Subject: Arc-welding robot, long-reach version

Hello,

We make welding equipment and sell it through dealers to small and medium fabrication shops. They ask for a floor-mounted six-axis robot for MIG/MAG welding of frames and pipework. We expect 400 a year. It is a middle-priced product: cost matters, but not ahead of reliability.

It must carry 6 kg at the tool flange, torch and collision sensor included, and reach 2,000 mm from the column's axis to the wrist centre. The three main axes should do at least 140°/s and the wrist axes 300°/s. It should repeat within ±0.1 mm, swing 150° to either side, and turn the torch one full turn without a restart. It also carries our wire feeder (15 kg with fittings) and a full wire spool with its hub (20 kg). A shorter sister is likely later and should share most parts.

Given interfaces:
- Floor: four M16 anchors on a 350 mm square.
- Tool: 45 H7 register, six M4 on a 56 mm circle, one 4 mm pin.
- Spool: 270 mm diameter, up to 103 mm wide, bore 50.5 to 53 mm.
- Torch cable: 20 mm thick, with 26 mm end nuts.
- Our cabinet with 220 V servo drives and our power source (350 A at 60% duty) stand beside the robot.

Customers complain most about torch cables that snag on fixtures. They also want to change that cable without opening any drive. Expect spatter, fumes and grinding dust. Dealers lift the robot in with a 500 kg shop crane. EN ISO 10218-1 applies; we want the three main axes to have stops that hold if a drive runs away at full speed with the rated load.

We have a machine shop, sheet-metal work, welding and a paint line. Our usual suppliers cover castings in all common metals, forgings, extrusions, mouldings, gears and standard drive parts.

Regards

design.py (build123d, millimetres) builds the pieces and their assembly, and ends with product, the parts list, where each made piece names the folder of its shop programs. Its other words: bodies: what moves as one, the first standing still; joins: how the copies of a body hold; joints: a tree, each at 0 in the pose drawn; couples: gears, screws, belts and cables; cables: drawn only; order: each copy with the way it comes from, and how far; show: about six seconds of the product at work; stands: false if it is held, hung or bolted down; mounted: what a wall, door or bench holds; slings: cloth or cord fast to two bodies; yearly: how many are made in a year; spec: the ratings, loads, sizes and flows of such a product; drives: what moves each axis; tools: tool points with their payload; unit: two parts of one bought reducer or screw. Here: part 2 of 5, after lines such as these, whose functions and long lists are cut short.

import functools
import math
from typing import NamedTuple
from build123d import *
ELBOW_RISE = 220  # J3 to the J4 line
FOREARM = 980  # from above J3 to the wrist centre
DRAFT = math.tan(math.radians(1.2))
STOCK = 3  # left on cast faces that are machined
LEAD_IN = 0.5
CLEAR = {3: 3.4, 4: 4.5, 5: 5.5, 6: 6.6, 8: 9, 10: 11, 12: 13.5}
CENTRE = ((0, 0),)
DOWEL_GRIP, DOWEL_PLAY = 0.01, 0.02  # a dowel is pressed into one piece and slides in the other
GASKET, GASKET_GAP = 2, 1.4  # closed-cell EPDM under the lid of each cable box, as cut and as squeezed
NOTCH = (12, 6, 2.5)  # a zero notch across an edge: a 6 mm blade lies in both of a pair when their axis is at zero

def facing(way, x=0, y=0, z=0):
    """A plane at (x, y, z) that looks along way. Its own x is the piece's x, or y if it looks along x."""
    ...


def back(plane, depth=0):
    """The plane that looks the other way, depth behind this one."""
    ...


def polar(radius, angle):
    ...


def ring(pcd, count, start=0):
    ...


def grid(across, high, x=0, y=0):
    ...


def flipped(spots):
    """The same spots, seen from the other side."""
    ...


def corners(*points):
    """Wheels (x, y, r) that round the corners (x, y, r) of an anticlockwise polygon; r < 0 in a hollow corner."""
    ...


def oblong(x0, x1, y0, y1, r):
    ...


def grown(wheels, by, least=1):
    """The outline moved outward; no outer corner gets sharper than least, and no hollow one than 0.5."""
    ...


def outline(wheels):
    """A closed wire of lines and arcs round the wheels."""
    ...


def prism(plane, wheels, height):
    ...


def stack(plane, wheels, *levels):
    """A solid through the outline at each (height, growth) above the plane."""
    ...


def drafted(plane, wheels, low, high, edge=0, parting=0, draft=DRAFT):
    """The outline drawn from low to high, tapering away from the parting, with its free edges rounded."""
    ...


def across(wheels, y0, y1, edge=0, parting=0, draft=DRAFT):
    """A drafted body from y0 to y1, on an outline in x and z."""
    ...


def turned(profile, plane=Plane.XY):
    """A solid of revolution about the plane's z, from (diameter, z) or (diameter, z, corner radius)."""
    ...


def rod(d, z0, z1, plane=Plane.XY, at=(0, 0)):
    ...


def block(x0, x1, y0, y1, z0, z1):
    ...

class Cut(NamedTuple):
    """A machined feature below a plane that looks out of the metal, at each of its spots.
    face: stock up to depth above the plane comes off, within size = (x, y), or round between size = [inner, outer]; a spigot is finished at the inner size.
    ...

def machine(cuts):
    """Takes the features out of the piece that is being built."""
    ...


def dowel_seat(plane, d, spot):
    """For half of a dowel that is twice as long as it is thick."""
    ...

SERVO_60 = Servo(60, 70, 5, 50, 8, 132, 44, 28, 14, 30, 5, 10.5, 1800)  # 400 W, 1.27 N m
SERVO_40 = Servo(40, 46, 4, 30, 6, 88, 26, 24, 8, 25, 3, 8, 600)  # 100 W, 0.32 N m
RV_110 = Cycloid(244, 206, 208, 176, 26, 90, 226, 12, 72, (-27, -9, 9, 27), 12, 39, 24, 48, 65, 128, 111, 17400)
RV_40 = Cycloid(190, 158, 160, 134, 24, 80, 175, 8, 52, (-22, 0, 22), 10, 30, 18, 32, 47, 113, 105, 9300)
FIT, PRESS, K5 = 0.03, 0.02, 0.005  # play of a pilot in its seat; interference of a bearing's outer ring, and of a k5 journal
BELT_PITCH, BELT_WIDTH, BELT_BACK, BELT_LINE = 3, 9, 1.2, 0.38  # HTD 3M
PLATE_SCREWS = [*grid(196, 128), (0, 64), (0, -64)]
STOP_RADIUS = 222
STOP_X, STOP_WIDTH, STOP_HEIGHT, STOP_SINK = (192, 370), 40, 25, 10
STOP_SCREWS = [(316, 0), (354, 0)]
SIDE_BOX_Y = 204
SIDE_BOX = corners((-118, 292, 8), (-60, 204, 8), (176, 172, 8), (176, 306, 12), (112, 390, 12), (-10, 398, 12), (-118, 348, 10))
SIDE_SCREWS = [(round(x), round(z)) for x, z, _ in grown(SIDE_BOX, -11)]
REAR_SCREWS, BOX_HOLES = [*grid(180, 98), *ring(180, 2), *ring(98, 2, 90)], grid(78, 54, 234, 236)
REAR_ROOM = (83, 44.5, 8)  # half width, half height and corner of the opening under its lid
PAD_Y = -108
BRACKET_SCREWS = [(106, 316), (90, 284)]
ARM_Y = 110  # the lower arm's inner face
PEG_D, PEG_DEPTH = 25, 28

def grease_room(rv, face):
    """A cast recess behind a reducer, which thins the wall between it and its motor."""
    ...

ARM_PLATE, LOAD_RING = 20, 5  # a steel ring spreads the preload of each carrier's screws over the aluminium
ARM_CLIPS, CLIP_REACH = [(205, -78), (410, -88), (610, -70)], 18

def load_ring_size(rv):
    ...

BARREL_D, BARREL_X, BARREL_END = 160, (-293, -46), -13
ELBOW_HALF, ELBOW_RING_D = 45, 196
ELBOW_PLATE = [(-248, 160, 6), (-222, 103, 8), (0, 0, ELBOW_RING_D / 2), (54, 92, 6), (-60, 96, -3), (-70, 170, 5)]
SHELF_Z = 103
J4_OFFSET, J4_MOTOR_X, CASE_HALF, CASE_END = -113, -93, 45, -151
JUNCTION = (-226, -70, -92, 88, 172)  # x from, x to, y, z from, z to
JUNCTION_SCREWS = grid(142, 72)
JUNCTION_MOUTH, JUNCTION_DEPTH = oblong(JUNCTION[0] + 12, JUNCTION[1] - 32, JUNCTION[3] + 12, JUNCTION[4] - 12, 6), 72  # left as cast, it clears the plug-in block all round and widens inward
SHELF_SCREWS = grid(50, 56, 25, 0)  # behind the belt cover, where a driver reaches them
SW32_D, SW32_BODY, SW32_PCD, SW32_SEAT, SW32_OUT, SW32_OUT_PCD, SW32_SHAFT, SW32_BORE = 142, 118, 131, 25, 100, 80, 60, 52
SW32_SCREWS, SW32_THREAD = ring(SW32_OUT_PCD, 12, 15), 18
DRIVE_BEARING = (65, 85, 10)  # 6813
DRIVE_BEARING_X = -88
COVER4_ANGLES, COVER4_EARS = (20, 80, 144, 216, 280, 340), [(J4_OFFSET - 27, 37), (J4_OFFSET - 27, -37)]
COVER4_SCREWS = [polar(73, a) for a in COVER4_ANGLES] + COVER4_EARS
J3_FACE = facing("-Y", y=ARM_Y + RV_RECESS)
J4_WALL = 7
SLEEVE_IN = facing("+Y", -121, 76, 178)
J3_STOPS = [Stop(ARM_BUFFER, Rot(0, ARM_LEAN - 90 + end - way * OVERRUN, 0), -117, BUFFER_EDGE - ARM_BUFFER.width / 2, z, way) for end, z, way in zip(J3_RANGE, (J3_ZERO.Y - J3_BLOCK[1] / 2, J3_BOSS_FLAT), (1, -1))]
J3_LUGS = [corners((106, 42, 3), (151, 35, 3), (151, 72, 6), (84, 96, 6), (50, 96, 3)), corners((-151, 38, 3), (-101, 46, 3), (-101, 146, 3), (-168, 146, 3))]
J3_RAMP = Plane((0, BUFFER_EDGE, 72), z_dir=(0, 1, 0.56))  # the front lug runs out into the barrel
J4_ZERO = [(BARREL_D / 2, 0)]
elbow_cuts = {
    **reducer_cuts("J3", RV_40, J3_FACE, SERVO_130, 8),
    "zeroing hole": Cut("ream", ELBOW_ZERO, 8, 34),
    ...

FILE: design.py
@functools.cache
def elbow_form():
    """Barrel, belt case, junction box and the plate down to J3. Parted on the arm's plane."""
    x0, x1 = BARREL_X
    axis = facing("+X", 0, 0, ELBOW_RISE)
    with BuildPart() as form:
        add(rod(BARREL_D, x0 - 8, x1 + 8, axis) & across(oblong(x0 - 4.5, x1 + 5.5, 0, 400, 5), -150, 150))
        add(across(ELBOW_PLATE, -ELBOW_HALF, ELBOW_HALF + STOCK, 2))
        add(across(oblong(-40, 61, 80, SHELF_Z + STOCK, 3), -ELBOW_HALF - 1, ELBOW_HALF - 1, 1))
        add(across(oblong(J4_MOTOR_X - 4.5, x1 + 5, ELBOW_RISE - CASE_HALF - 2, ELBOW_RISE + CASE_HALF + 2, 3), CASE_END, 0, 2))
        add(across(oblong(JUNCTION[0] - 2, JUNCTION[1] + 2, JUNCTION[3] - 2, JUNCTION[4] + 2, 4), JUNCTION[2] - STOCK, 0))
        add(across(oblong(J4_MOTOR_X + 1, JUNCTION[1] + 1, JUNCTION[4] - 10, JUNCTION[4] + 14, 3), JUNCTION[2] + 1, 0))
        add(across([(-121, 178, 29), (-92, 181, 10), (-121, 200, 10), (-150, 181, 10)], 0, SLEEVE_IN.origin.Y + STOCK))
        add(across(oblong(-27, 15, -130, -90, 3), 0, 30, 2))
        # lugs of the J3 buffers; the rear one stands on an ear
        add(across(corners((60, 0, 3), (148, 36, 4), (148, 70, 4), (50, 92, 3)), 0, ELBOW_HALF + STOCK, 2))
        add([J3_STOPS[0].lug(J3_LUGS[0]), J3_STOPS[1].lug(J3_LUGS[1]).split(J3_RAMP, keep=Keep.BOTTOM)])
        for x in (-141, -72):
            add(turned([(0, ELBOW_RISE + 66), (56, ELBOW_RISE + 66), (40, ELBOW_RISE + 94, 2), (0, ELBOW_RISE + 95)], Plane((x, 0, 0))))
        # pocket of the J3 motor, and the rough seat of its reducer
        add(across([(0, 0, 88), (48, 80, 6), (-68, 80, 6)], -56, -STOCK, parting=-56), mode=Mode.SUBTRACT)
        add([across([(0, 0, RV_40.pilot / 2 - STOCK)], 36, 60, parting=60), grease_room(RV_40, J3_FACE)], mode=Mode.SUBTRACT)
    return form.part


@functools.cache
def elbow_cores():
    """The barrel's room with the junction box and the hollow under it, the belt room, and the channel between the plate's ribs."""
    x0, x1 = BARREL_X
    axis = facing("+X", 0, 0, ELBOW_RISE)
    barrel = turned([(0, x0 - 50), (SW32_BODY - 4, x0 - 44), (SW32_BODY + 3, x0 - 6), (SW32_BODY + 3, x0 + 46), (BARREL_D - 16, x0 + 60), (BARREL_D - 16, -103, 4), (0, -103)], axis)
    junction = across(grown(JUNCTION_MOUTH, JUNCTION_DEPTH * DRAFT), JUNCTION[2] - 30, JUNCTION[2] + JUNCTION_DEPTH, parting=JUNCTION[2] + JUNCTION_DEPTH)
    belt = turned([(0, DRIVE_BEARING_X + STOCK), (132, DRIVE_BEARING_X + STOCK, 3), (132, x1 + 44), (0, x1 + 50)], axis) + across(oblong(J4_MOTOR_X + J4_WALL + STOCK, x1 + 40, ELBOW_RISE - 33, ELBOW_RISE + 33, 3), J4_OFFSET - 31, 0, 2, draft=DRAFT * 0.6)
    channel = across(corners((-275, 132, 3), (-250, 80, 8), (-116, -42, 6), (-106, -16, 6), (-106, 22, 8), (-170, 78, 8), (-232, 78, 3), (-246, 132, 3)), -33, 33, 3)
    hollow = across(corners((-220, 104, 5), (-208, 89, 5), (-166, 89, 8), (-98, 30, 4), (-84, 58, 8), (-84, 138, 5), (-103, 138, 3), (-103, 165, 3), (-228, 165, 5)), -34, 36, 4, draft=0)
    return [barrel + junction + hollow, belt, channel]


def make_elbow_housing():
    with BuildPart() as elbow:
        add(elbow_form())
        for core in elbow_cores():
            add(core, mode=Mode.SUBTRACT)
        machine(elbow_cuts)
    return elbow.part


# ---------------------------------------------------------------- belt cover of J4: its joint face on z = 0
COVER4_LOBE, COVER4_HEIGHT, COVER4_HOLE = 9, BARREL_END - BARREL_X[1], 38
j4_cover_cuts = {
    "joint face": Cut("face", facing("-Z", -32), (246, 172), STOCK + 1),
    "screw holes": Cut("drill", facing("-Z"), CLEAR[4], 7, flipped(COVER4_SCREWS)),
    "screw scallops": Cut("bore", facing("+Z", z=COVER4_HEIGHT), 14, COVER4_HEIGHT - 5, [polar(76, a) for a in COVER4_ANGLES]),
    "screw seats": Cut("bore", facing("+Z", z=COVER4_LOBE), 8, COVER4_LOBE - 5, COVER4_EARS),
    "cable hole": Cut("bore", facing("+Z", z=COVER4_HEIGHT), COVER4_HOLE, 8),
}


@functools.cache
def j4_cover_form():
    with BuildPart() as form:
        add(turned([(0, -STOCK), (BARREL_D + 0.2, -STOCK), (BARREL_D - 2, COVER4_HEIGHT, 22), (0, COVER4_HEIGHT)]))
        add(drafted(Plane.XY, oblong(CASE_END, -40, -CASE_HALF, CASE_HALF, 6), -STOCK, COVER4_LOBE, 3, -STOCK))
    return form.part


def j4_cover_cores():
    return [turned([(0, -STOCK - 20), (131, -STOCK - 20), (134, -STOCK), (132, COVER4_HEIGHT - 5, 14), (0, COVER4_HEIGHT - 5)])]


def make_j4_cover():
    with BuildPart() as cover:
        add(j4_cover_form())
        add(j4_cover_cores(), mode=Mode.SUBTRACT)
        machine(j4_cover_cuts)
    return cover.part


# ================================================================ extension tube: z from the J4 output toward the fork
FORK_END = 462  # wrist centre to the fork's flange
TUBE_LENGTH = FOREARM - FORK_END + BARREL_X[0] - 1
TUBE_WAIST, TUBE_WALL, TUBE_REAR, TUBE_FRONT, TUBE_MOUTH = 134, 6, 12, 20, 94
TUBE_SPIGOT, GUIDE_TUBE = 98, (47, 50)
J4_RING_D, J4_RING_T, J4_RING_PILOT = 91, 10, 60  # a steel ring on a machined seat spreads the preload of the J4 output's screws, and carries the guide tube
FORK_PCD = 112
FORK_SCREWS = [polar(FORK_PCD / 2, a) for a in (15, 165, 210, 250, 290, 330)]
TUBE_DOWEL, FORK_DOWEL = (SW32_OUT_PCD / 2, 0), (0, FORK_PCD / 2)
TUBE_PROFILE = [(BARREL_D, 0), (BARREL_D, 36, 40), (TUBE_WAIST, 78, 60), (TUBE_WAIST, 178, 50), (BARREL_D - 4, 212, 20), (BARREL_D - 4, TUBE_LENGTH)]
tube_cuts = {
    "rear face": Cut("face", facing("-Z"), [0, 170], STOCK + 3),
    "output seat": Cut("seat", facing("-Z"), SW32_OUT, 2),
    "ring bore": Cut("seat", facing("-Z", z=2), J4_RING_PILOT, TUBE_REAR + STOCK),
    "ring seat": Cut("back face", facing("+Z", z=TUBE_REAR), J4_RING_D + 3, STOCK + 2, core=J4_RING_PILOT),
    "front face": Cut("face", facing("+Z", z=TUBE_LENGTH), [80, 170], STOCK + 3),
    "fork seat": Cut("seat", facing("+Z", z=TUBE_LENGTH), TUBE_SPIGOT, 4, core=TUBE_MOUTH),
    "output screws": Cut("drill", facing("-Z"), CLEAR[6], TUBE_REAR + 6, SW32_SCREWS),
    "output dowel": dowel_seat(facing("-Z", z=2), 6, TUBE_DOWEL),
    "zero notch": Cut("pocket", facing("-Z"), NOTCH, 8, J4_ZERO),
    "fork screws": Cut("tap", facing("+Z", z=TUBE_LENGTH), 8, 18, flipped(FORK_SCREWS)),
    "fork dowel": dowel_seat(facing("+Z", z=TUBE_LENGTH), 6, *flipped([FORK_DOWEL])),
}


@functools.cache
def tube_form():
    """A waisted tube with a rib along each side. Parted through the ribs."""
    with BuildPart() as form:
        add(turned([(0, -9), (BARREL_D, -9), *TUBE_PROFILE[1:-1], (BARREL_D - 4, TUBE_LENGTH + 9), (0, TUBE_LENGTH + 9)]))
        add(across(oblong(-100, 100, -STOCK - 1.5, TUBE_LENGTH + STOCK + 1.5, 5), -90, 90), mode=Mode.INTERSECT)
        add(across(corners((-77, 30, 4), (77, 30, 4), (75.5, 208, 4), (-75.5, 208, 4)), -15, 15, 4, draft=0.25))
    return form.part


@functools.cache
def tube_cores():
    bore = TUBE_WAIST - 2 * TUBE_WALL
    return [turned([(0, -40), (J4_RING_PILOT - 12, -36), (J4_RING_PILOT - 10, TUBE_REAR + STOCK, 2), (BARREL_D - 16, TUBE_REAR + STOCK, 5), (BARREL_D - 14, 34, 20), (bore, 76, 30), (bore, TUBE_LENGTH - TUBE_FRONT - 16, 5), (TUBE_MOUTH, TUBE_LENGTH - TUBE_FRONT - 4, 3), (TUBE_MOUTH, TUBE_LENGTH + 44), (0, TUBE_LENGTH + 50)])]


def make_extension_tube():
    with BuildPart() as tube:
        add(tube_form())
        add(tube_cores(), mode=Mode.SUBTRACT)
        machine(tube_cuts)
    return tube.part


# ================================================================ fork: origin at the wrist centre, x toward the elbow
CHEEK_R, CHEEK_Y, COVER_Y, RIM_WIDTH = 63, 88, 104, 9
CHEEK = [(0, 0, CHEEK_R), (66, -84, -42), *corners((55, -37, 1), (277, 18, 40), (449, 18, 13), (449, 75, 16), (385, 103, 20), (256, 100, 30), (31, 56, 1))[1:-1], (39, 91, -32)]
WALL_Y, CHANNEL_HALF, CHANNEL_TOP = 73, 66, 26
ARCH = [(40, -28, 16), (235, -1029, -1000), (427, -38, 8), (427, 40, 8), (260, 50, 8), (40, 20, 8)]
WALL_RIB, WALL_RIB_Y = corners((250, 12, 2), (334, 8, 30), (428, -16, 2), (428, 24, 2), (262, 24, 2)), 76  # along each side wall, under the belt tray; it widens into the flange
FLANGE_X, FORK_SINK, FORK_SEAT_D, FORK_BORE, BRIDGE_X = 424, 11, 18, 56, 190
COVER_SCREWS = [polar(CHEEK_R - 4.5, 192), polar(CHEEK_R - 4.5, 255), (54, -39), (279, 22.5), (442, 25), (442.5, 71), (257, 95.5), (30.5, 55.5)]
MOTOR_SEAT_Y = 70
WRIST_PULLEY, J6_PULLEY = 24, 32  # teeth; the larger is on the J6 motor
J5_BELT, J6_BELT = 822, 699  # pitch lengths
J5_MOTOR_AT, J6_MOTOR_AT = (polar(belt / 2 - (WRIST_PULLEY + teeth) * BELT_PITCH / 4, angle) for belt, teeth, angle in ((J5_BELT, WRIST_PULLEY, 9.3), (J6_BELT, J6_PULLEY, 11.4)))
PLATE_SLOTS = grid(64, 18)
SW20_D, SW20_BODY, SW20_PCD, SW20_OUT, SW20_OUT_PCD = 93, 74, 84, 70, 60
SW20_SEAT_Y, BOSS_Y, LEG_Y = 68, 40, (20, 38)
TRUNNION_BEARING = (50, 65, 7)  # 6810
TRUNNION_Y = 69  # inner face of that bearing
RIGHT_RIM, LEFT_RIM = facing("+Y", y=CHEEK_Y), facing("-Y", y=-CHEEK_Y)
J5_MOTOR, J6_MOTOR = facing("-Y", J5_MOTOR_AT[0], MOTOR_SEAT_Y, J5_MOTOR_AT[1]), Plane((J6_MOTOR_AT[0], -MOTOR_SEAT_Y, J6_MOTOR_AT[1]), x_dir=(-1, 0, 0), z_dir=(0, 1, 0))
FORK_REAR = facing("+X", FORK_END)
WRIST_LEAD_HOLES, WRIST_LEAD_D = [(J5_MOTOR_AT[0], 50), (J6_MOTOR_AT[0], -50)], 22  # each lead passes with its plug on
J5_ZERO = 30  # a 4 mm pin passes the wrist's leg into the right cheek when the wrist is straight
GLUE = 0.04  # play of a bearing's outer ring that is bonded where the assembly sets it
# A pan closes the torch cable's channel from below; in front of it the wrist needs the room to swing
PAN_X, PAN_Z, PAN_T, PAN_BEND = (170, 412), (-75, -13), 1, 3
PAN_SCREWS = [(185, -19), (395, -19)]
PAN_SIDES = {"right": (facing("+Y", y=WALL_Y), flipped(PAN_SCREWS)), "left": (facing("-Y", y=-WALL_Y), PAN_SCREWS)}
fork_cuts = {
    "right rim": Cut("face", facing("+Y", 193, CHEEK_Y, 20), (530, 180), STOCK + 1),
    "right cover screws": Cut("tap", RIGHT_RIM, 4, 10, flipped(COVER_SCREWS)),
    "J5 unit face": Cut("bore", facing("+Y", y=WALL_Y), SW20_D + 3, WALL_Y - SW20_SEAT_Y, clear=2),
    "J5 unit seat": Cut("seat", facing("+Y", y=SW20_SEAT_Y), SW20_BODY, SW20_SEAT_Y - BOSS_Y + 1, core=SW20_BODY - 12),
    "J5 unit screws": Cut("tap", facing("+Y", y=SW20_SEAT_Y), 4, 10, ring(SW20_PCD, 8, 22.5)),
    "J5 zeroing hole": Cut("ream", facing("+Y", -J5_ZERO, SW20_SEAT_Y, J5_ZERO), 4, SW20_SEAT_Y - BOSS_Y + 1),
    "cheek hole": Cut("drill", facing("-X", -57, 58), 8, 4, clear=1),
    "J5 plate seat": Cut("pocket", back(J5_MOTOR, WALL_Y - MOTOR_SEAT_Y), (90, 52, 24), WALL_Y - MOTOR_SEAT_Y),
    "J5 plate screws": Cut("tap", back(J5_MOTOR), 4, 10, PLATE_SLOTS),
    "left rim": Cut("face", facing("-Y", 193, -CHEEK_Y, 20), (530, 180), STOCK + 1),
    "left cover screws": Cut("tap", LEFT_RIM, 4, 10, COVER_SCREWS),
    "bearing face": Cut("face", facing("-Y", y=-TRUNNION_Y - 7), [0, 86], STOCK + 1),
    "bearing seat": Cut("seat", facing("-Y", y=-TRUNNION_Y - 7), TRUNNION_BEARING[1] + GLUE, TRUNNION_Y + 8 - CHANNEL_HALF, core=54),
    "J6 plate seat": Cut("pocket", back(J6_MOTOR, WALL_Y - MOTOR_SEAT_Y), (90, 52, 24), WALL_Y - MOTOR_SEAT_Y),
    "J6 plate screws": Cut("tap", back(J6_MOTOR), 4, 10, PLATE_SLOTS),
    "flange face": Cut("spigot", FORK_REAR, [TUBE_SPIGOT - FIT, 166], STOCK + 6),
    "spigot face": Cut("face", FORK_REAR.offset(3), [0, 166], STOCK + 3),
    "flange screws": Cut("drill", FORK_REAR, CLEAR[8], 31, FORK_SCREWS),
    "screw seats": Cut("drill", facing("-X", FLANGE_X), FORK_SEAT_D, FORK_SINK, flipped(FORK_SCREWS), clear=2),
    "bush seat": Cut("bore", FORK_REAR.offset(3), FORK_BORE, FORK_END + 7 - FLANGE_X),
    "dowel hole": Cut("ream", FORK_REAR, 6 + DOWEL_PLAY, 7, [FORK_DOWEL]),
    "motor cable holes": Cut("drill", facing("-Z", z=CHANNEL_TOP - 1.5), WRIST_LEAD_D, 9, WRIST_LEAD_HOLES),
    **{f"{side} pan screws": Cut("tap", plane, 4, WALL_Y - CHANNEL_HALF + 1, spots) for side, (plane, spots) in PAN_SIDES.items()},
}


@functools.cache
def fork_form():
    """Two cheeks with their belt trays, the hump for the wrist motors, arched side walls and the round flange. Parted between the cheeks."""
    axis = facing("+X")
    with BuildPart() as form:
        add(across(grown(CHEEK, CHEEK_Y * DRAFT), -CHEEK_Y - STOCK, CHEEK_Y + STOCK))
        add([across(ARCH, -WALL_Y, WALL_Y, 2), across(WALL_RIB, -WALL_RIB_Y, WALL_RIB_Y, 1)])
        add(rod(BARREL_D - 4, FLANGE_X - 8, FORK_END + 12, axis) & across(oblong(FLANGE_X - 3, FORK_END + 7, -200, 200, 5), -100, 100))
        for side in (1, -1):
            add(across(grown(CHEEK, -RIM_WIDTH), *sorted((side * WALL_Y, side * (CHEEK_Y + 5))), parting=side * CHEEK_Y), mode=Mode.SUBTRACT)
        add(across([(0, 0, 40)], -TRUNNION_Y - 7 - STOCK, -WALL_Y + 2, parting=-WALL_Y))
        for x, z in (J5_MOTOR_AT, J6_MOTOR_AT):
            for side in (1, -1):
                add(across(oblong(x - 25, x + 25, z - 29, z + 26, 6), *sorted((0, side * (WALL_Y + 1))), parting=side * WALL_Y), mode=Mode.SUBTRACT)
    return form.part


@functools.cache
def fork_cores():
    """The gap between the cheeks, running on as the open channel of the torch cable and through the flange."""
    with BuildPart() as gap:
        add(across(corners((-100, -110, 10), (FLANGE_X + 1, -110, 4), (FLANGE_X + 1, CHANNEL_TOP, 4), (BRIDGE_X + 72, CHANNEL_TOP, 8), (BRIDGE_X + 72, 88, 8), (BRIDGE_X - 10, 72, 3), (BRIDGE_X - 10, 130, 10), (-100, 130, 10)), -CHANNEL_HALF, CHANNEL_HALF, 2.5))
        add(turned([(SW20_BODY - 8, BOSS_Y), (108, BOSS_Y, 3), (116, CHANNEL_HALF + 1), (SW20_BODY - 8, CHANNEL_HALF + 1)], facing("+Y")), mode=Mode.SUBTRACT)
        add(across([(0, 0, SW20_BODY / 2 - 3.5)], BOSS_Y - 2, CHEEK_Y + 10, parting=BOSS_Y - 2))
        add(across([(0, 0, 27)], -CHEEK_Y - 10, -BOSS_Y, parting=-BOSS_Y))
        add(turned([(0, FLANGE_X - 4), (46, FLANGE_X - 4), (46, FORK_END + 40), (0, FORK_END + 44)], facing("+X")))
    return [gap.part]


def make_fork():
    with BuildPart() as fork:
        add(fork_form())
        add(fork_cores(), mode=Mode.SUBTRACT)
        machine(fork_cuts)
    return fork.part


# ---------------------------------------------------------------- fork covers: joint face on z = 0
COVER_HEIGHT, COVER_WALL = COVER_Y - CHEEK_Y, 4
COVER_BOSS = 15  # a boss inside the rim backs each screw's seat, and keeps the belt's room shut


def cover_cuts(side):
    spots = [(x, side * y) for x, y in COVER_SCREWS]
    return {
        "joint face": Cut("face", facing("-Z", 193, side * 20), (530, 180), STOCK + 1),
        "screw holes": Cut("drill", facing("-Z"), CLEAR[4], 7, flipped(spots)),
        "screw seats": Cut("bore", facing("+Z", z=COVER_HEIGHT), 10, COVER_HEIGHT - 4, spots),
    }


@functools.cache
def cover_form(side):
    """A shallow pan with a bevelled edge; side 1 is the left one."""
    with BuildPart() as form:
        add(stack(Plane.XY, CHEEK, (-STOCK, 0.1), (6, -0.2), (COVER_HEIGHT, -9)))
        fillet(form.edges().group_by(Axis.Z)[-1], 3)
    return form.part if side > 0 else form.part.mirror(Plane.XZ)


@functools.cache
def cover_cores(side):
    with BuildPart() as room:
        add(stack(Plane.XY, CHEEK, (-STOCK - 16, -RIM_WIDTH - 1), (-STOCK, -RIM_WIDTH), (5, -RIM_WIDTH - 1), (COVER_HEIGHT - COVER_WALL, -RIM_WIDTH - 4)))
        fillet(room.edges().group_by(Axis.Z)[-1], 2)
        with Locations(*COVER_SCREWS):
            add(turned([(0, -STOCK - 17), (COVER_BOSS + 1, -STOCK - 17), (COVER_BOSS, -STOCK), (COVER_BOSS + 1, COVER_HEIGHT), (0, COVER_HEIGHT)]), mode=Mode.SUBTRACT)
    return [room.part if side > 0 else room.part.mirror(Plane.XZ)]


def fork_cover(side):
    with BuildPart() as cover:
        add(cover_form(side))
        add(cover_cores(side), mode=Mode.SUBTRACT)
        machine(cover_cuts(side))
    return cover.part


def make_left_cover():
    return fork_cover(1)


def make_right_cover():
    return fork_cover(-1)


# ---------------------------------------------------------------- cable pan: x, y and z as the fork's
pan_cuts = {f"{side} screw holes": Cut("drill", plane.offset(PAN_T), CLEAR[4], PAN_T + 1, spots) for side, (plane, spots) in PAN_SIDES.items()}


def make_cable_pan():
    """Bent from sheet; its sides lie on the fork's walls."""
    (floor, top), half, outer = PAN_Z, WALL_Y + PAN_T, PAN_BEND + PAN_T
    section = corners((-half, floor - PAN_T, outer), (half, floor - PAN_T, outer), (half, top, 0.3), (WALL_Y, top, 0.3), (WALL_Y, floor, PAN_BEND), (-WALL_Y, floor, PAN_BEND), (-WALL_Y, top, 0.3), (-half, top, 0.3))
    with BuildPart() as pan:
        add(prism(facing("+X", PAN_X[0]), section, PAN_X[1] - PAN_X[0]))
        machine(pan_cuts)
    return pan.part


# ================================================================ wrist body: origin at the wrist centre, J6 along -z
WRIST_D, WRIST_Z = 112, (-72, -101)
TOWER_Y, TOWER_D, TOWER_FACE = -40, 42, -62
SMALL_BEARING = (10, 22, 6)  # 6900 with two seals
SMALL_SEAT = SMALL_BEARING[1] + GLUE / 2  # only the inner ring is pressed, so the balls keep their clearance
TRUNNION_PILOT, TRUNNION_PCD = 28, 38
SW25_PCD, SW25_PILOT, SW25_OUT, SW25_OUT_PCD, SW25_SHAFT, SW25_BORE = 100, 86, 80, 68, 48, 41
GEAR_ROOM_Z, LINER_SEAT = -79, 46
CARTRIDGE_D, CARTRIDGE_Z, CARTRIDGE_SCREW_Z = 25, -75, -48  # its flange stops on this shoulder, which sets the mitre gears in mesh
LEG_DOWEL = (20, 0)
# grease goes in at one plug and out at the other: two at the mitre gears, two at the spur gears
WRIST_PORTS = [facing("+Z", 0, TOWER_Y - 2, 25), facing("+X", 25, TOWER_Y - 2), *(Plane((*polar(WRIST_D / 2, a), -87), z_dir=(*polar(1, a), 0)) for a in (150, 330))]
WRIST_UNDER, LEG_FACE, TOWER_SIDE = facing("-Z", z=WRIST_Z[1]), facing("+Y", y=LEG_Y[1]), facing("-Y", y=TOWER_FACE)
wrist_cuts = {
    "under face": Cut("face", WRIST_UNDER, (124, 136), STOCK + 2),
    "J6 unit seat": Cut("seat", WRIST_UNDER, SW25_PILOT, 3),
    "gear room": Cut("bore", WRIST_UNDER.offset(-3), 78, GEAR_ROOM_Z - WRIST_Z[1] - 3),
    "pinion room": Cut("bore", WRIST_UNDER, 29, CARTRIDGE_Z - WRIST_Z[1], [(0, -TOWER_Y)]),
    "guide seat": Cut("seat", facing("-Z", z=GEAR_ROOM_Z), LINER_SEAT, 9),
    "tower bore": Cut("ream", facing("-Z", 0, TOWER_Y, CARTRIDGE_Z), CARTRIDGE_D, 82),
    "J6 unit screws": Cut("tap", WRIST_UNDER, 4, 10, ring(SW25_PCD, 6)),
    "J6 zero notch": Cut("pocket", Plane(WRIST_UNDER.location * Rot(0, 0, -90)), NOTCH, 8, [(WRIST_D / 2, 0)]),
    "leg face": Cut("face", facing("+Y", 0, LEG_Y[1], 5), (100, 130), STOCK + 2),
    "J5 output seat": Cut("seat", LEG_FACE, SW20_OUT, 2),
    "J5 output screws": Cut("tap", LEG_FACE.offset(-2), 3, LEG_Y[1] - LEG_Y[0], ring(SW20_OUT_PCD, 12, 15)),
    "J5 output dowel": dowel_seat(LEG_FACE.offset(-2), 4, LEG_DOWEL),
    "J5 zeroing hole": Cut("ream", facing("+Y", -J5_ZERO, LEG_Y[1], -J5_ZERO), 4, LEG_Y[1] - LEG_Y[0] + 2),
    "tower face": Cut("face", TOWER_SIDE, [0, 58], STOCK + 2),
    "trunnion seat": Cut("seat", TOWER_SIDE, TRUNNION_PILOT, 22),
    "trunnion screws": Cut("tap", TOWER_SIDE, 4, 9, ring(TRUNNION_PCD, 3, 90)),
    "cartridge screw": Cut("tap", facing("-X", -TOWER_D / 2, TOWER_Y, CARTRIDGE_SCREW_Z), 5, 12),
    **{f"grease port {k + 1}": Cut("tap", port, 8, 17 if k < 2 else 21) for k, port in enumerate(WRIST_PORTS)},
}


@functools.cache
def wrist_form():
    """The ring round J6 with a flat leg to the J5 unit and a tower for the J6 pinion shaft. Parted through both."""
    top, bottom = WRIST_Z
    side = facing("+X")
    with BuildPart() as form:
        add(turned([(0, bottom - 9), (WRIST_D, bottom - 9), (WRIST_D, top + 0.6, 4), (0, top + 0.6)]) & drafted(side, oblong(-90, 90, bottom - 20, top + 0.45, 5), -70, 70))
        leg = across([(0, 0, 41), (-30, top - 4, 3), (30, top - 4, 3)], 0, 60, draft=0)
        add(leg & drafted(side, oblong(LEG_Y[0] - 0.5, LEG_Y[1] + STOCK, -120, 80, 3), -60, 60))
        add(turned([(0, bottom - 9), (TOWER_D, bottom - 9), (TOWER_D, 20, 9), (0, 21)], Plane((0, TOWER_Y, 0))))
        add(turned([(0, TOWER_FACE - 9), (50, TOWER_FACE - 9), (50, TOWER_Y + 4, 6), (0, TOWER_Y + 6)], facing("+Y")))
        add(drafted(side, oblong(TOWER_FACE - STOCK - 1, 90, bottom - STOCK - 1, 90, 5), -70, 70), mode=Mode.INTERSECT)
    return form.part


def make_wrist_body():
    with BuildPart() as wrist:
        add(wrist_form())
        machine(wrist_cuts)
    return wrist.part


# ================================================================ turned and hobbed pieces, each along z
# J4 drive tube, z as the elbow's x
WAVE4_END, DRIVE_END, DRIVE_HUB, DRIVE_D = BARREL_X[0] + 75, -80, 73, 70
DRIVE_SCREWS = ring(58.5, 4, 45)
DRIVE_TUBE = {
    "outside": [(DRIVE_HUB, WAVE4_END - 12), (DRIVE_HUB, WAVE4_END + 4), (DRIVE_D, WAVE4_END + 8), (DRIVE_D, DRIVE_BEARING_X - DRIVE_BEARING[2]), (DRIVE_BEARING[0] + K5, DRIVE_BEARING_X - DRIVE_BEARING[2]), (DRIVE_BEARING[0] + K5, DRIVE_END - LEAD_IN), (DRIVE_BEARING[0] - 1, DRIVE_END)],
    "inside": [(SW32_SHAFT + 1, WAVE4_END - 12), (SW32_SHAFT, WAVE4_END - 11.5), (SW32_SHAFT, WAVE4_END), (SW32_BORE, WAVE4_END), (SW32_BORE, DRIVE_END)],
}
drive_tube_cuts = {
    "pulley screws": Cut("tap", facing("+Z", z=DRIVE_END), 3, 10, DRIVE_SCREWS),
    "set screw": Cut("tap", facing("+X", DRIVE_HUB / 2, 0, WAVE4_END - 6), 5, 8),
    "second set screw": Cut("tap", facing("+Y", 0, DRIVE_HUB / 2, WAVE4_END - 6), 5, 8),
}
# J4 load ring, z as the extension tube's
J4_RING_TOP, J4_RING_BORE = TUBE_REAR + J4_RING_T, GUIDE_TUBE[1] + 0.1
J4_RING = {
    "outside": [(J4_RING_PILOT - 1, 3), (J4_RING_PILOT - FIT, 3 + LEAD_IN), (J4_RING_PILOT - FIT, TUBE_REAR), (J4_RING_D, TUBE_REAR), (J4_RING_D, J4_RING_TOP)],
    "inside": [(J4_RING_BORE, 3), (J4_RING_BORE, J4_RING_TOP - LEAD_IN), (J4_RING_BORE + 1, J4_RING_TOP)],
}
j4_ring_cuts = {"screw holes": Cut("drill", facing("+Z", z=J4_RING_TOP), CLEAR[6], J4_RING_T + 1, SW32_SCREWS)}
# The fork's screws bear on steel washers, whose 118 degree cones lie in drilled seats; z = 0 where the seat's cone begins
FORK_WASHER_TOP = 2.7
FORK_WASHER = {
    "outside": [*((d, 0.3 * (d - FORK_SEAT_D)) for d in (CLEAR[8] + 1, FORK_SEAT_D - 1)), (FORK_SEAT_D - 1, FORK_WASHER_TOP)],
    "inside": [(8.5, 0.3 * (CLEAR[8] + 1 - FORK_SEAT_D)), (8.5, FORK_WASHER_TOP)],
}
# Through J4 the torch cable has an insulating tube of its own. The leads of J5 and J6 lie round it, inside the guide tube, and twist over the 0.5 m between their clip and the fork's bush
GUIDE_LENGTH, GUIDE_END = 274, J4_RING_TOP + 10  # its rear cuff stands behind the heads of the pulley's screws
TORCH_TUBE, TORCH_TUBE_X, TORCH_TUBE_LENGTH = (30, 33), 385, 588  # x as the fork's
WRIST_LEAD, BUSH_LEADS = 6, ring(44, 2)
# Before a torch cable is changed, the sensor is taken off and the wrist set straight; its 26 mm end nuts then pass this tube and the wrist's liner.
# trunnion of the left cheek, z as the wrist's -y
MITRE_TEETH, MITRE_BACK, MITRE_NOSE, STUB_D, STUB_FLAT = 20, 16, 7, 8, 3.5
TRUNNION_Z = (MITRE_BACK - TOWER_Y, TRUNNION_Y + 10)
TRUNNION_JOURNAL, SMALL_JOURNAL = TRUNNION_BEARING[0] + K5, SMALL_BEARING[0] + K5
TRUNNION = {
    "outside": [(TRUNNION_PILOT - FIT - 1, TRUNNION_Z[0]), (TRUNNION_PILOT - FIT, TRUNNION_Z[0] + LEAD_IN), (TRUNNION_PILOT - FIT, -TOWER_FACE), (TRUNNION_BEARING[0] - 1, -TOWER_FACE), (TRUNNION_JOURNAL, LEAD_IN - TOWER_FACE), (TRUNNION_JOURNAL, TRUNNION_Y + 7), (54, TRUNNION_Y + 7), (54, TRUNNION_Z[1])],
    "inside": [(23, TRUNNION_Z[0]), (SMALL_SEAT, TRUNNION_Z[0] + LEAD_IN), (SMALL_SEAT, TRUNNION_Z[0] + 6), (19, TRUNNION_Z[0] + 6), (19, TRUNNION_Z[1] - 6), (SMALL_SEAT, TRUNNION_Z[1] - 6), (SMALL_SEAT, TRUNNION_Z[1] - LEAD_IN), (23, TRUNNION_Z[1])],
}
trunnion_cuts = {
    "screw seats": Cut("bore", facing("+Z", z=TRUNNION_Z[1]), 7.5, 4.5, ring(TRUNNION_PCD, 3, 90)),
    "screw holes": Cut("drill", facing("+Z", z=TRUNNION_Z[1] - 4.5), CLEAR[4], 14, ring(TRUNNION_PCD, 3, 90)),
}
PULLEY_Y, STUB_END = 81, MOTOR_SEAT_Y + SERVO_40.shaft  # a wrist pulley's inner face, and the end of its shaft
STUB = STUB_D - FIT
CROSS_Z = MITRE_NOSE + 1.5 - TOWER_Y
CROSS_SHAFT = {"outside": [(STUB - 0.6, CROSS_Z), (STUB, CROSS_Z + 0.3), (STUB, TRUNNION_Z[0] + 0.2), (9.4, TRUNNION_Z[0] + 0.2), (SMALL_JOURNAL, TRUNNION_Z[0] + 0.5), (SMALL_JOURNAL, TRUNNION_Z[1]), (12, TRUNNION_Z[1]), (12, PULLEY_Y - 0.3), (STUB, PULLEY_Y - 0.3), (STUB, STUB_END - 0.3), (STUB - 0.6, STUB_END)]}
cross_shaft_cuts = {
    "gear flat": Cut("face", facing("+X", STUB_FLAT, 0, TRUNNION_Z[0] - 6), (20, 12), 1),
    "pulley flat": Cut("face", facing("+X", STUB_FLAT, 0, PULLEY_Y + 8), (20, 16), 1),
    "gear screw": Cut("tap", facing("-Z", z=CROSS_Z), 3, 8),
    "pulley screw": Cut("tap", facing("+Z", z=STUB_END), 3, 8),
}
# spur stage of J6, z as the wrist's
MODULE, PINION_TEETH, GEAR_TEETH, BACKLASH, SPUR_Z = 1, 20, 60, 0.06, (-91, -81)
TOWER_BEARINGS = (-76, -MITRE_BACK - SMALL_BEARING[2])
PINION_TOP = -MITRE_NOSE - 1.5
PINION = {"outside": [(PINION_TEETH + 2, SPUR_Z[0]), (PINION_TEETH + 2, SPUR_Z[1]), (13, SPUR_Z[1]), (13, TOWER_BEARINGS[0]), (SMALL_JOURNAL, TOWER_BEARINGS[0]), (SMALL_JOURNAL, -MITRE_BACK - 0.5), (9.4, -MITRE_BACK - 0.2), (STUB, -MITRE_BACK - 0.2), (STUB, PINION_TOP - 0.3), (STUB - 0.6, PINION_TOP)]}
pinion_cuts = {"gear flat": Cut("face", facing("+X", STUB_FLAT, 0, 6 - MITRE_BACK), (20, 12), 1), "gear screw": Cut("tap", facing("+Z", z=PINION_TOP), 3, 8)}
PINION_PHASE, MITRE_PHASE = 180 / PINION_TEETH, 180 / PINION_TEETH - 180 / MITRE_TEETH  # teeth in mesh
GEAR_BORE, GEAR_KEY = SW25_SHAFT + FIT, (6, 25.5)  # keyed and bonded on the wave generator; the key's width, and its top from the axis
J6_GEAR = {"outside": [(GEAR_TEETH + 2, SPUR_Z[0]), (GEAR_TEETH + 2, SPUR_Z[1])], "inside": [(GEAR_BORE + 1, SPUR_Z[0]), (GEAR_BORE, SPUR_Z[0] + LEAD_IN), (GEAR_BORE, SPUR_Z[1])]}
CARTRIDGE_ENDS = ((CARTRIDGE_Z - 5, TOWER_BEARINGS[0] + SMALL_BEARING[2]), (TOWER_BEARINGS[1], -MITRE_BACK))  # the seats of the pinion's bearings
CARTRIDGE = {
    "outside": [(28.5, CARTRIDGE_ENDS[0][0]), (28.5, CARTRIDGE_Z), (CARTRIDGE_D - FIT, CARTRIDGE_Z), (CARTRIDGE_D - FIT, -MITRE_BACK - LEAD_IN), (CARTRIDGE_D - 1, -MITRE_BACK)],
    "inside": [(23, CARTRIDGE_ENDS[0][0]), (SMALL_SEAT, CARTRIDGE_ENDS[0][0] + LEAD_IN), (SMALL_SEAT, CARTRIDGE_ENDS[0][1]), (19, CARTRIDGE_ENDS[0][1]),
               (19, CARTRIDGE_ENDS[1][0]), (SMALL_SEAT, CARTRIDGE_ENDS[1][0]), (SMALL_SEAT, -MITRE_BACK - 0.3), (22.6, -MITRE_BACK)],
}
cartridge_cuts = {"screw seat": Cut("bore", facing("-X", -CARTRIDGE_D / 2, 0, CARTRIDGE_SCREW_Z), 5.5, 1.5)}
LINER_D, LINER_END, LINER_SEAL, LINER_SEAL_WIDTH = 40, -135.5, 47, 4  # a lip seal in the tool flange runs on the liner and shuts the gear room
LINER_BORE, LINER_TOP, LINER_FLARE = 37, WRIST_Z[0] + 1, 12  # the torch cable bends over its flared mouth
LINER = {
    "outside": [(LINER_D - 1, LINER_END), (LINER_D, LINER_END + 1.5), (LINER_D, GEAR_ROOM_Z - 1.5), (50, GEAR_ROOM_Z - 1.5), (50, GEAR_ROOM_Z), (LINER_SEAT - FIT, GEAR_ROOM_Z), (LINER_SEAT - FIT, LINER_TOP - 0.3), (LINER_SEAT - 0.6, LINER_TOP)],
    "inside": [(LINER_BORE + 0.6, LINER_END), (LINER_BORE, LINER_END + 0.6), (LINER_BORE, LINER_TOP - 4, LINER_FLARE), (LINER_BORE + 7, LINER_TOP)],
}
# tool flange, z as the wrist's: 45 H7 register, 6 x M4 and a 4 H7 pin hole
OUTPUT_Z, FLANGE_Z, REGISTER, TOOL_PCD = -128, -140, 45, 56
TOOL_FLANGE = {
    "outside": [(80, FLANGE_Z), (82, FLANGE_Z + 4), (92, OUTPUT_Z - 1.5), (92, OUTPUT_Z + 1.5)],
    "inside": [(REGISTER + 1, FLANGE_Z), (REGISTER, FLANGE_Z + LEAD_IN), (REGISTER, FLANGE_Z + 4), (LINER_D + 2, FLANGE_Z + 4), (LINER_D + 2, OUTPUT_Z - LINER_SEAL_WIDTH), (LINER_SEAL, OUTPUT_Z - LINER_SEAL_WIDTH), (LINER_SEAL, OUTPUT_Z - LEAD_IN), (LINER_SEAL + 1, OUTPUT_Z), (SW25_OUT, OUTPUT_Z), (SW25_OUT, OUTPUT_Z + 1), (SW25_OUT + 1, OUTPUT_Z + 1.5)],
}
TOOL_FACE = facing("-Z", z=FLANGE_Z)
TOOL_DOWEL, OUTPUT_DOWEL = polar(TOOL_PCD / 2, 15), polar(SW25_OUT_PCD / 2, 195)

tool_flange_cuts = {
    "screw seats": Cut("bore", TOOL_FACE, 7.5, 4.5, ring(SW25_OUT_PCD, 6, 30)),
    "screw holes": Cut("drill", TOOL_FACE.offset(-4.5), CLEAR[4], 9, ring(SW25_OUT_PCD, 6, 30)),
    "tool screws": Cut("tap", TOOL_FACE, 4, 13.6, ring(TOOL_PCD, 6)),
    "pin hole": Cut("ream", TOOL_FACE, 4 + DOWEL_PLAY, 5, [TOOL_DOWEL]),
    "output dowel": dowel_seat(facing("+Z", z=OUTPUT_Z), 4, OUTPUT_DOWEL),
    "zero notch": Cut("pocket", Plane(Pos(0, 0, OUTPUT_Z + 1.5) * Rot(0, 0, 90)), NOTCH, 7.5, [(49, 0)]),
}
PEG_SHANK = PEG_D + 2 * PRESS
STOP_PEG = {"outside": [(PEG_D - 1, -PEG_DEPTH), (PEG_SHANK, 1.5 - PEG_DEPTH), (PEG_SHANK, 0), (28, 0), (28, 19), (26, 20)]}
STOP_BUFFERS = [facing(way + "Y", STOP_RADIUS - 5, side * STOP_WIDTH / 2, 14) for way, side in (("+", 1), ("-", -1))]
stop_block_cuts = {
    "screw seats": Cut("bore", facing("+Z", z=STOP_HEIGHT), 14, STOP_SINK, STOP_SCREWS),
    "screw holes": Cut("drill", facing("+Z", z=STOP_HEIGHT - STOP_SINK), CLEAR[8], STOP_HEIGHT - STOP_SINK + 1, STOP_SCREWS),
    **{f"buffer thread {k}": Cut("tap", side, 5, 10) for k, side in enumerate(STOP_BUFFERS, 1)},
}


def spur(teeth):
    """Involute teeth, the first on +x."""
    pitch, base = MODULE * teeth / 2, MODULE * teeth / 2 * math.cos(math.radians(20))
    root, tip = pitch - 1.25 * MODULE, pitch + MODULE
    involute = lambda r: math.tan(a := math.acos(min(base / r, 1))) - a
    half = lambda r: math.degrees((math.pi * MODULE / 2 - BACKLASH) / (2 * pitch) + involute(pitch) - involute(r))
    radii, edges = (root, pitch - 0.3 * MODULE, tip), []
    for k in range(teeth):
        rise, fall, after = ([polar(r, 360 * j / teeth + way * half(r)) for r in radii] for j, way in ((k, -1), (k, 1), (k + 1, -1)))
        edges += [Edge.make_three_point_arc(*rise), Edge.make_line(rise[2], fall[2]), Edge.make_three_point_arc(*fall[::-1]), Edge.make_line(fall[0], after[0])]
    return Face(Wire(edges))


def lathe_piece(shape, cuts=None, teeth=0):
    """The profile revolved, then its teeth, holes and flats."""
    outside = shape["outside"]
    with BuildPart() as piece:
        add(turned([*outside, *shape.get("inside", [(0, outside[0][1]), (0, outside[-1][1])])[::-1]]))
        if teeth:
            with BuildSketch(Plane.XY.offset(SPUR_Z[0])):
                Circle(teeth * MODULE)
                add(spur(teeth), mode=Mode.SUBTRACT)
            extrude(amount=SPUR_Z[1] - SPUR_Z[0], mode=Mode.SUBTRACT)
        machine(cuts or {})
    return piece.part


def make_drive_tube():
    return lathe_piece(DRIVE_TUBE, drive_tube_cuts)


def make_j4_load_ring():
    return lathe_piece(J4_RING, j4_ring_cuts)


def make_fork_washer():
    return lathe_piece(FORK_WASHER)


def sawn_tube(bore, d, length):
    with BuildPart() as tube:
        with BuildSketch():
            Circle(d / 2)
            Circle(bore / 2, mode=Mode.SUBTRACT)
        extrude(amount=length)
    return tube.part


def make_guide_tube():
    return sawn_tube(*GUIDE_TUBE, GUIDE_LENGTH)


def make_torch_tube():
    return sawn_tube(*TORCH_TUBE, TORCH_TUBE_LENGTH)


def make_trunnion():
    return lathe_piece(TRUNNION, trunnion_cuts)


def make_cross_shaft():
    return lathe_piece(CROSS_SHAFT, cross_shaft_cuts)


def make_pinion_shaft():
    return lathe_piece(PINION, pinion_cuts, PINION_TEETH)


def make_j6_gear():
    with BuildPart() as gear:
        add(lathe_piece(J6_GEAR, teeth=GEAR_TEETH))
        with BuildSketch(Plane.XY.offset(SPUR_Z[0])):
            Rectangle(GEAR_KEY[1] + 0.3, GEAR_KEY[0], align=(Align.MIN, Align.CENTER))
        extrude(amount=SPUR_Z[1] - SPUR_Z[0], mode=Mode.SUBTRACT)
    return gear.part


def make_pinion_cartridge():
    return lathe_piece(CARTRIDGE, cartridge_cuts)


def make_wrist_liner():
    return lathe_piece(LINER)


def make_tool_flange():
    return lathe_piece(TOOL_FLANGE, tool_flange_cuts)


def make_stop_peg():
    return lathe_piece(STOP_PEG)


def make_stop_block():
    with BuildPart() as stop:
        with Locations((STOP_X[0], 0)):
            Box(STOP_X[1] - STOP_X[0], STOP_WIDTH, STOP_HEIGHT, align=(Align.MIN, Align.CENTER, Align.MIN))
        machine(stop_block_cuts)
    return stop.part


# ================================================================ laser-cut pieces, each on z = 0
class Blank(NamedTuple):
    """A flat piece: its outline, its openings, and its threads as (M, spots) or (M, spots, pitch)."""

    thickness: float
    edge: list
    openings: list
    threads: tuple = ()


def rounds(d, spots):
    return [[(x, y, d / 2)] for x, y in spots]


def flat_piece(blank):
    with BuildPart() as piece:
        with BuildSketch():
            add(Face(outline(blank.edge), [outline(opening) for opening in blank.openings]))
            for size, spots, *_ in blank.threads:
                with Locations(*spots):
                    Circle(size / 2, mode=Mode.SUBTRACT)
        extrude(amount=blank.thickness)
    return piece.part


# rear plate of the base, with its sockets and the battery board
SOCKETS, SOCKET_SIZE, SOCKET_SCREWS = [(-48, 16), (48, 16)], (65, 35), grid(83, 32)  # cut-out and holes of a size 10B housing, EN 175301-801
WELD_SOCKET, GAS_INLET, EARTH_POINT = (-68, -34), (-32, -34), (0, 16)
WELD_HOLE = [(0, 0, 15.5), (3.3, 16.5, -1), (0, 17, 2), (-3.3, 16.5, -1)]  # 31 with a key notch, for a 35-70 welding socket to IEC 60974-12
BOARD_AT, BOARD_SIZE, BOARD_HOLES, STANDOFF = (38, -32), (88, 44, 1.6), grid(80, 36), 10
CELL_Y = -11
CELL_HOLES = [(-23.25, CELL_Y + 6), (23.25, CELL_Y - 6)]  # of the AA holder
# The board comes out on its own hatch, so its cell is changed while the cabinet feeds the encoders and the drives are off.
HATCH_SCREWS = [(-51.5, 0), (51.5, 0)]
BATTERY_HATCH = Blank(4, oblong(-58, 58, -25, 25, 4), rounds(CLEAR[4], HATCH_SCREWS), ((3, BOARD_HOLES),))
PLATE_WINDOWS = [*((*at, *SOCKET_SIZE) for at in SOCKETS), (*BOARD_AT, BOARD_SIZE[0] + 2, BOARD_SIZE[1] + 2)]
CONNECTOR_PLATE = Blank(5, oblong(-108, 108, -73, 73, 6), rounds(CLEAR[5], PLATE_SCREWS) + [oblong(x - width / 2, x + width / 2, y - height / 2, y + height / 2, 3) for x, y, width, height in PLATE_WINDOWS]
                        + [[(WELD_SOCKET[0] + x, WELD_SOCKET[1] + y, r) for x, y, r in WELD_HOLE]],
                        ((4, [(x + u, y + v) for x, y in SOCKETS for u, v in SOCKET_SCREWS] + [(BOARD_AT[0] + u, BOARD_AT[1] + v) for u, v in HATCH_SCREWS]), (10, [GAS_INLET], 1.0), (5, [EARTH_POINT])))
LEAD_GLAND, SADDLE, SADDLE_ANGLE, SADDLE_REACH = (140, 222), (-72, 312), 42, 19
SADDLE_SCREWS = [(SADDLE[0] + u, SADDLE[1] + v) for u, v in ring(2 * SADDLE_REACH, 2, SADDLE_ANGLE)]
SIDE_LID = Blank(5, grown(SIDE_BOX, -SIDE_BOX_Y * DRAFT), rounds(CLEAR[5], SIDE_SCREWS), ((25, [LEAD_GLAND], 1.5), (5, SADDLE_SCREWS)))
BRANCH_SCREWS, LID_EARTH = [(-56, 4), (56, 4)], (0, -37)  # of the branch block of J1 and J2, inside the rear lid
REAR_LID = Blank(3, oblong(-98, 98, -57, 57, 5), rounds(CLEAR[4], REAR_SCREWS + BRANCH_SCREWS) + rounds(CLEAR[5], [LID_EARTH]))
JUNCTION_HOLES = [(-8, 17), (33, 13)]
JUNCTION_STUDS, JUNCTION_EARTH = [(-52, -21), (33, -21)], (-22, -22)  # pressed in flush, for the branch block of J3 to J6 and for the earth lug
JUNCTION_LID = Blank(2, oblong(-77, 77, -42, 42, 3), rounds(CLEAR[4], JUNCTION_SCREWS) + rounds(20, JUNCTION_HOLES) + rounds(4, JUNCTION_STUDS) + rounds(5, [JUNCTION_EARTH]))
SIDE_GASKET = Blank(GASKET, SIDE_LID.edge, rounds(CLEAR[5], SIDE_SCREWS) + [grown(SIDE_BOX, -18, 3)])
REAR_GASKET = Blank(GASKET, REAR_LID.edge, rounds(CLEAR[4], REAR_SCREWS) + [oblong(-REAR_ROOM[0], REAR_ROOM[0], -REAR_ROOM[1], REAR_ROOM[1], REAR_ROOM[2])])
JUNCTION_GASKET = Blank(GASKET, JUNCTION_LID.edge, rounds(CLEAR[4], JUNCTION_SCREWS) + [oblong(-65, 46, -30, 30, 6)])
# pressed into the fork's flange, it grips the torch tube and both wrist leads; it is slit to each lead's hole
FORK_BUSH = Blank(8, [(0, 0, FORK_BORE / 2 + 0.4)], rounds(WRIST_LEAD - 0.2, BUSH_LEADS) + rounds(TORCH_TUBE[1] - 0.4, CENTRE))
BELT_TRAVEL = 1.5  # each way, to tension a belt
MOTOR_PLATE = Blank(4, oblong(-42, 42, -24, 24, 22), rounds(SERVO_40.pilot + 0.2, CENTRE) + [[(x - BELT_TRAVEL, y, CLEAR[4] / 2), (x + BELT_TRAVEL, y, CLEAR[4] / 2)] for x, y in PLATE_SLOTS], ((4, SERVO_40.bolts),))
NUT_PLATE = Blank(5, oblong(-30, 30, -30, 30, 4), rounds(34, CENTRE), ((5, SERVO_60.bolts),))
FEEDER_SCREWS, VALVE_AT, SHELF_EDGE = grid(76, 60, 150, 34), (16, 0), ARM_Y - 4  # the arm passes beside the shelf when it crushes the rear buffer
VALVE_FOOT = [(-19, 0), (19, 0)]
VALVE_SCREWS = [(VALVE_AT[0] + x, VALVE_AT[1] + y) for x, y in VALVE_FOOT]
HOSE_CLIP = (64, 94)
SHELF = Blank(8, corners((-34, -50, 6), (209, -50, 6), (209, SHELF_EDGE, 10), (40, SHELF_EDGE, 10), (40, 44, 10), (-34, 44, 6)), rounds(CLEAR[8], SHELF_SCREWS) + rounds(CLEAR[6], FEEDER_SCREWS), ((4, VALVE_SCREWS), (5, [(HOSE_CLIP[0] + CLIP_REACH, HOSE_CLIP[1])])))


def load_ring(rv):
    bore, d = load_ring_size(rv)
    return Blank(LOAD_RING, [(0, 0, d / 2)], rounds(CLEAR[rv.out_screw], rv.out_bolts) + rounds(bore, CENTRE))


def make_j2_load_ring():
    return flat_piece(load_ring(RV_110))


def make_j3_load_ring():
    return flat_piece(load_ring(RV_40))


def make_battery_hatch():
    return flat_piece(BATTERY_HATCH)


def make_connector_plate():
    return flat_piece(CONNECTOR_PLATE)


def make_side_lid():
    return flat_piece(SIDE_LID)


def make_rear_lid():
    return flat_piece(REAR_LID)


def make_junction_lid():
    return flat_piece(JUNCTION_LID)


def make_side_gasket():
    return flat_piece(SIDE_GASKET)


def make_rear_gasket():
    return flat_piece(REAR_GASKET)


def make_junction_gasket():
    return flat_piece(JUNCTION_GASKET)


def make_fork_bush():
    return flat_piece(FORK_BUSH)


def make_motor_plate():
    return flat_piece(MOTOR_PLATE)


def make_nut_plate():
    return flat_piece(NUT_PLATE)


def make_feeder_shelf():
    return flat_piece(SHELF)


def make_battery_board():
    """Keeps the encoders' turn counts while the power is off."""
    return flat_piece(Blank(BOARD_SIZE[2], oblong(-BOARD_SIZE[0] / 2, BOARD_SIZE[0] / 2, -BOARD_SIZE[1] / 2, BOARD_SIZE[1] / 2, 2), rounds(3.2, BOARD_HOLES) + rounds(2.6, CELL_HOLES)))


# ---------------------------------------------------------------- spool bracket: origin on the spool's axis, x toward the wire outlet
SPOOL_X, SPOOL_Z, SPOOL_D, SPOOL_WIDTH, SPOOL_GAP, SPOOL_BORE = 154, 499, 272, 100, 34, 52
OUTLET_ANGLE, OUTLET_X, OUTLET_Y, OUTLET_HALF, OUTLET_HEIGHT, OUTLET_HOLE = 41, 238, -100, 40, 138, 108
BRACKET_T, BRACKET_BEND = 10, 12
GUARD_D, GUARD_T, GUARD_WIDTH, GUARD_ARC = 344, 5, 102, (47, 305)
POST, POST_ANGLES = 14, (196, 261)
POST_LENGTH, POST_RADIUS = SPOOL_GAP + 18, GUARD_D / 2 - GUARD_T - POST / 2 - 0.15
GUARD_SCREW_Z = POST_LENGTH - 9
BRACKET_ON = Plane((SPOOL_X, PAD_Y, SPOOL_Z), x_dir=(polar(1, OUTLET_ANGLE)[0], 0, polar(1, OUTLET_ANGLE)[1]), z_dir=(0, -1, 0))


def aslant(x, z):
    """A place on the turret's side, in the bracket's own x and y."""
    return tuple(BRACKET_ON.to_local_coords(Vector(x, PAD_Y, z)))[:2]


def bracket_edge(end):
    """The bracket's outline, with the outlet's tongue running on to x = end."""
    knee = OUTLET_X - BRACKET_T - BRACKET_BEND - 22
    leg = [(*aslant(x, z), r) for x, z, r in ((110, 486, 10), (-18, 468, 8), (-13, 436, 8), (98, 444, 10), (72, 272, 6), (122, 272, 10), (148, 330, 10), (166, 452, 20))]
    return corners(*leg, (knee, OUTLET_Y - OUTLET_HALF, 20), (end, OUTLET_Y - OUTLET_HALF, 0.6), (end, OUTLET_Y + OUTLET_HALF, 0.6), (knee, OUTLET_Y + OUTLET_HALF, 20), (-10, 56, 40))


def outlet_slot(x, y):
    """The curved slot in the tongue, round an outlet at (x, y); +x is toward the tongue's tip."""
    ends = [(x + u, y + v, 5) for u, v in (polar(34.5, 135), polar(34.5, 225))]
    return [ends[0], (x, y, 39), ends[1], (x, y, -29)]


BRACKET_OPENINGS = rounds(CLEAR[8], [aslant(*spot) for spot in BRACKET_SCREWS]) + rounds(CLEAR[12], CENTRE)
OUTLET = facing("+X", OUTLET_X, OUTLET_Y, OUTLET_HOLE)
bracket_cuts = {
    "outlet thread": Cut("tap", OUTLET, 12, BRACKET_T + 4),
    "post screws": Cut("drill", facing("+Z", z=BRACKET_T), CLEAR[6], BRACKET_T + 1, [polar(POST_RADIUS, a - OUTLET_ANGLE) for a in POST_ANGLES]),
}
post_cuts = {"foot screw": Cut("tap", facing("-Z"), 6, 14), "guard screw": Cut("tap", facing("+X", POST / 2, 0, GUARD_SCREW_Z), 4, POST + 2)}


def make_spool_bracket():
    outer = BRACKET_BEND + BRACKET_T
    with BuildPart() as bracket:
        add(flat_piece(Blank(BRACKET_T, bracket_edge(OUTLET_X), BRACKET_OPENINGS)))
        add(block(OUTLET_X - outer, OUTLET_X + 1, -200, 0, -1, 20), mode=Mode.SUBTRACT)
        with BuildSketch(Plane.XZ.offset(-OUTLET_Y)) as tongue:
            Polygon((OUTLET_X - outer - 2, 0), (OUTLET_X, 0), (OUTLET_X, OUTLET_HEIGHT), (OUTLET_X - BRACKET_T, OUTLET_HEIGHT), (OUTLET_X - BRACKET_T, BRACKET_T), (OUTLET_X - outer - 2, BRACKET_T), align=None)
            fillet(tongue.vertices().sort_by_distance((OUTLET_X, 0, 0))[0], outer)
            fillet(tongue.vertices().sort_by_distance((OUTLET_X - BRACKET_T, BRACKET_T, 0))[0], BRACKET_BEND)
        extrude(amount=OUTLET_HALF, both=True)
        add(prism(Plane(OUTLET.origin, x_dir=(0, 0, 1), z_dir=(-1, 0, 0)), outlet_slot(0, 0), BRACKET_T), mode=Mode.SUBTRACT)
        machine(bracket_cuts)
    return bracket.part


def make_guard_post():
    with BuildPart() as post:
        Box(POST, POST, POST_LENGTH, align=(Align.CENTER, Align.CENTER, Align.MIN))
        machine(post_cuts)
    return post.part


GUARD_Z = SPOOL_GAP + 1  # its inner edge, from the bracket
guard_cuts = {f"screw at {a}": Cut("drill", Plane((*polar(GUARD_D / 2, a - GUARD_ARC[0]), GUARD_SCREW_Z - GUARD_Z), z_dir=(*polar(1, a - GUARD_ARC[0]), 0)), 5, GUARD_T + 2) for a in POST_ANGLES}


def make_spool_guard():
    with BuildPart() as guard:
        with BuildSketch(Plane.XZ):
            with Locations((GUARD_D / 2 - GUARD_T, 0)):
                Rectangle(GUARD_T, GUARD_WIDTH, align=(Align.MIN, Align.MIN))
        revolve(axis=Axis.Z, revolution_arc=GUARD_ARC[1] - GUARD_ARC[0])
        machine(guard_cuts)
    return guard.part


# ================================================================ bought: servo motors
def shaft_key(d, z0, z1, play=0):
    """The key in a motor's shaft, or its keyway."""
    width = 2 * round(d / 7)
    return block(0, d / 2 + 0.09 * d + 5 * play, -width / 2 - play, width / 2 + play, z0, z1)


def plug_tips(m):
    """Where the power and brake lead, and the encoder lead, end. The smallest motor has one angled plug for both, on its end."""
    if m == SERVO_40:
        return [Vector(12, 0, m.body + m.cap + 8)] * 2
    return Vector(m.side * 0.54 + 5, 0, m.body * 0.82), Vector(m.side * 0.54 + 5, 0, m.body + m.cap * 0.4)
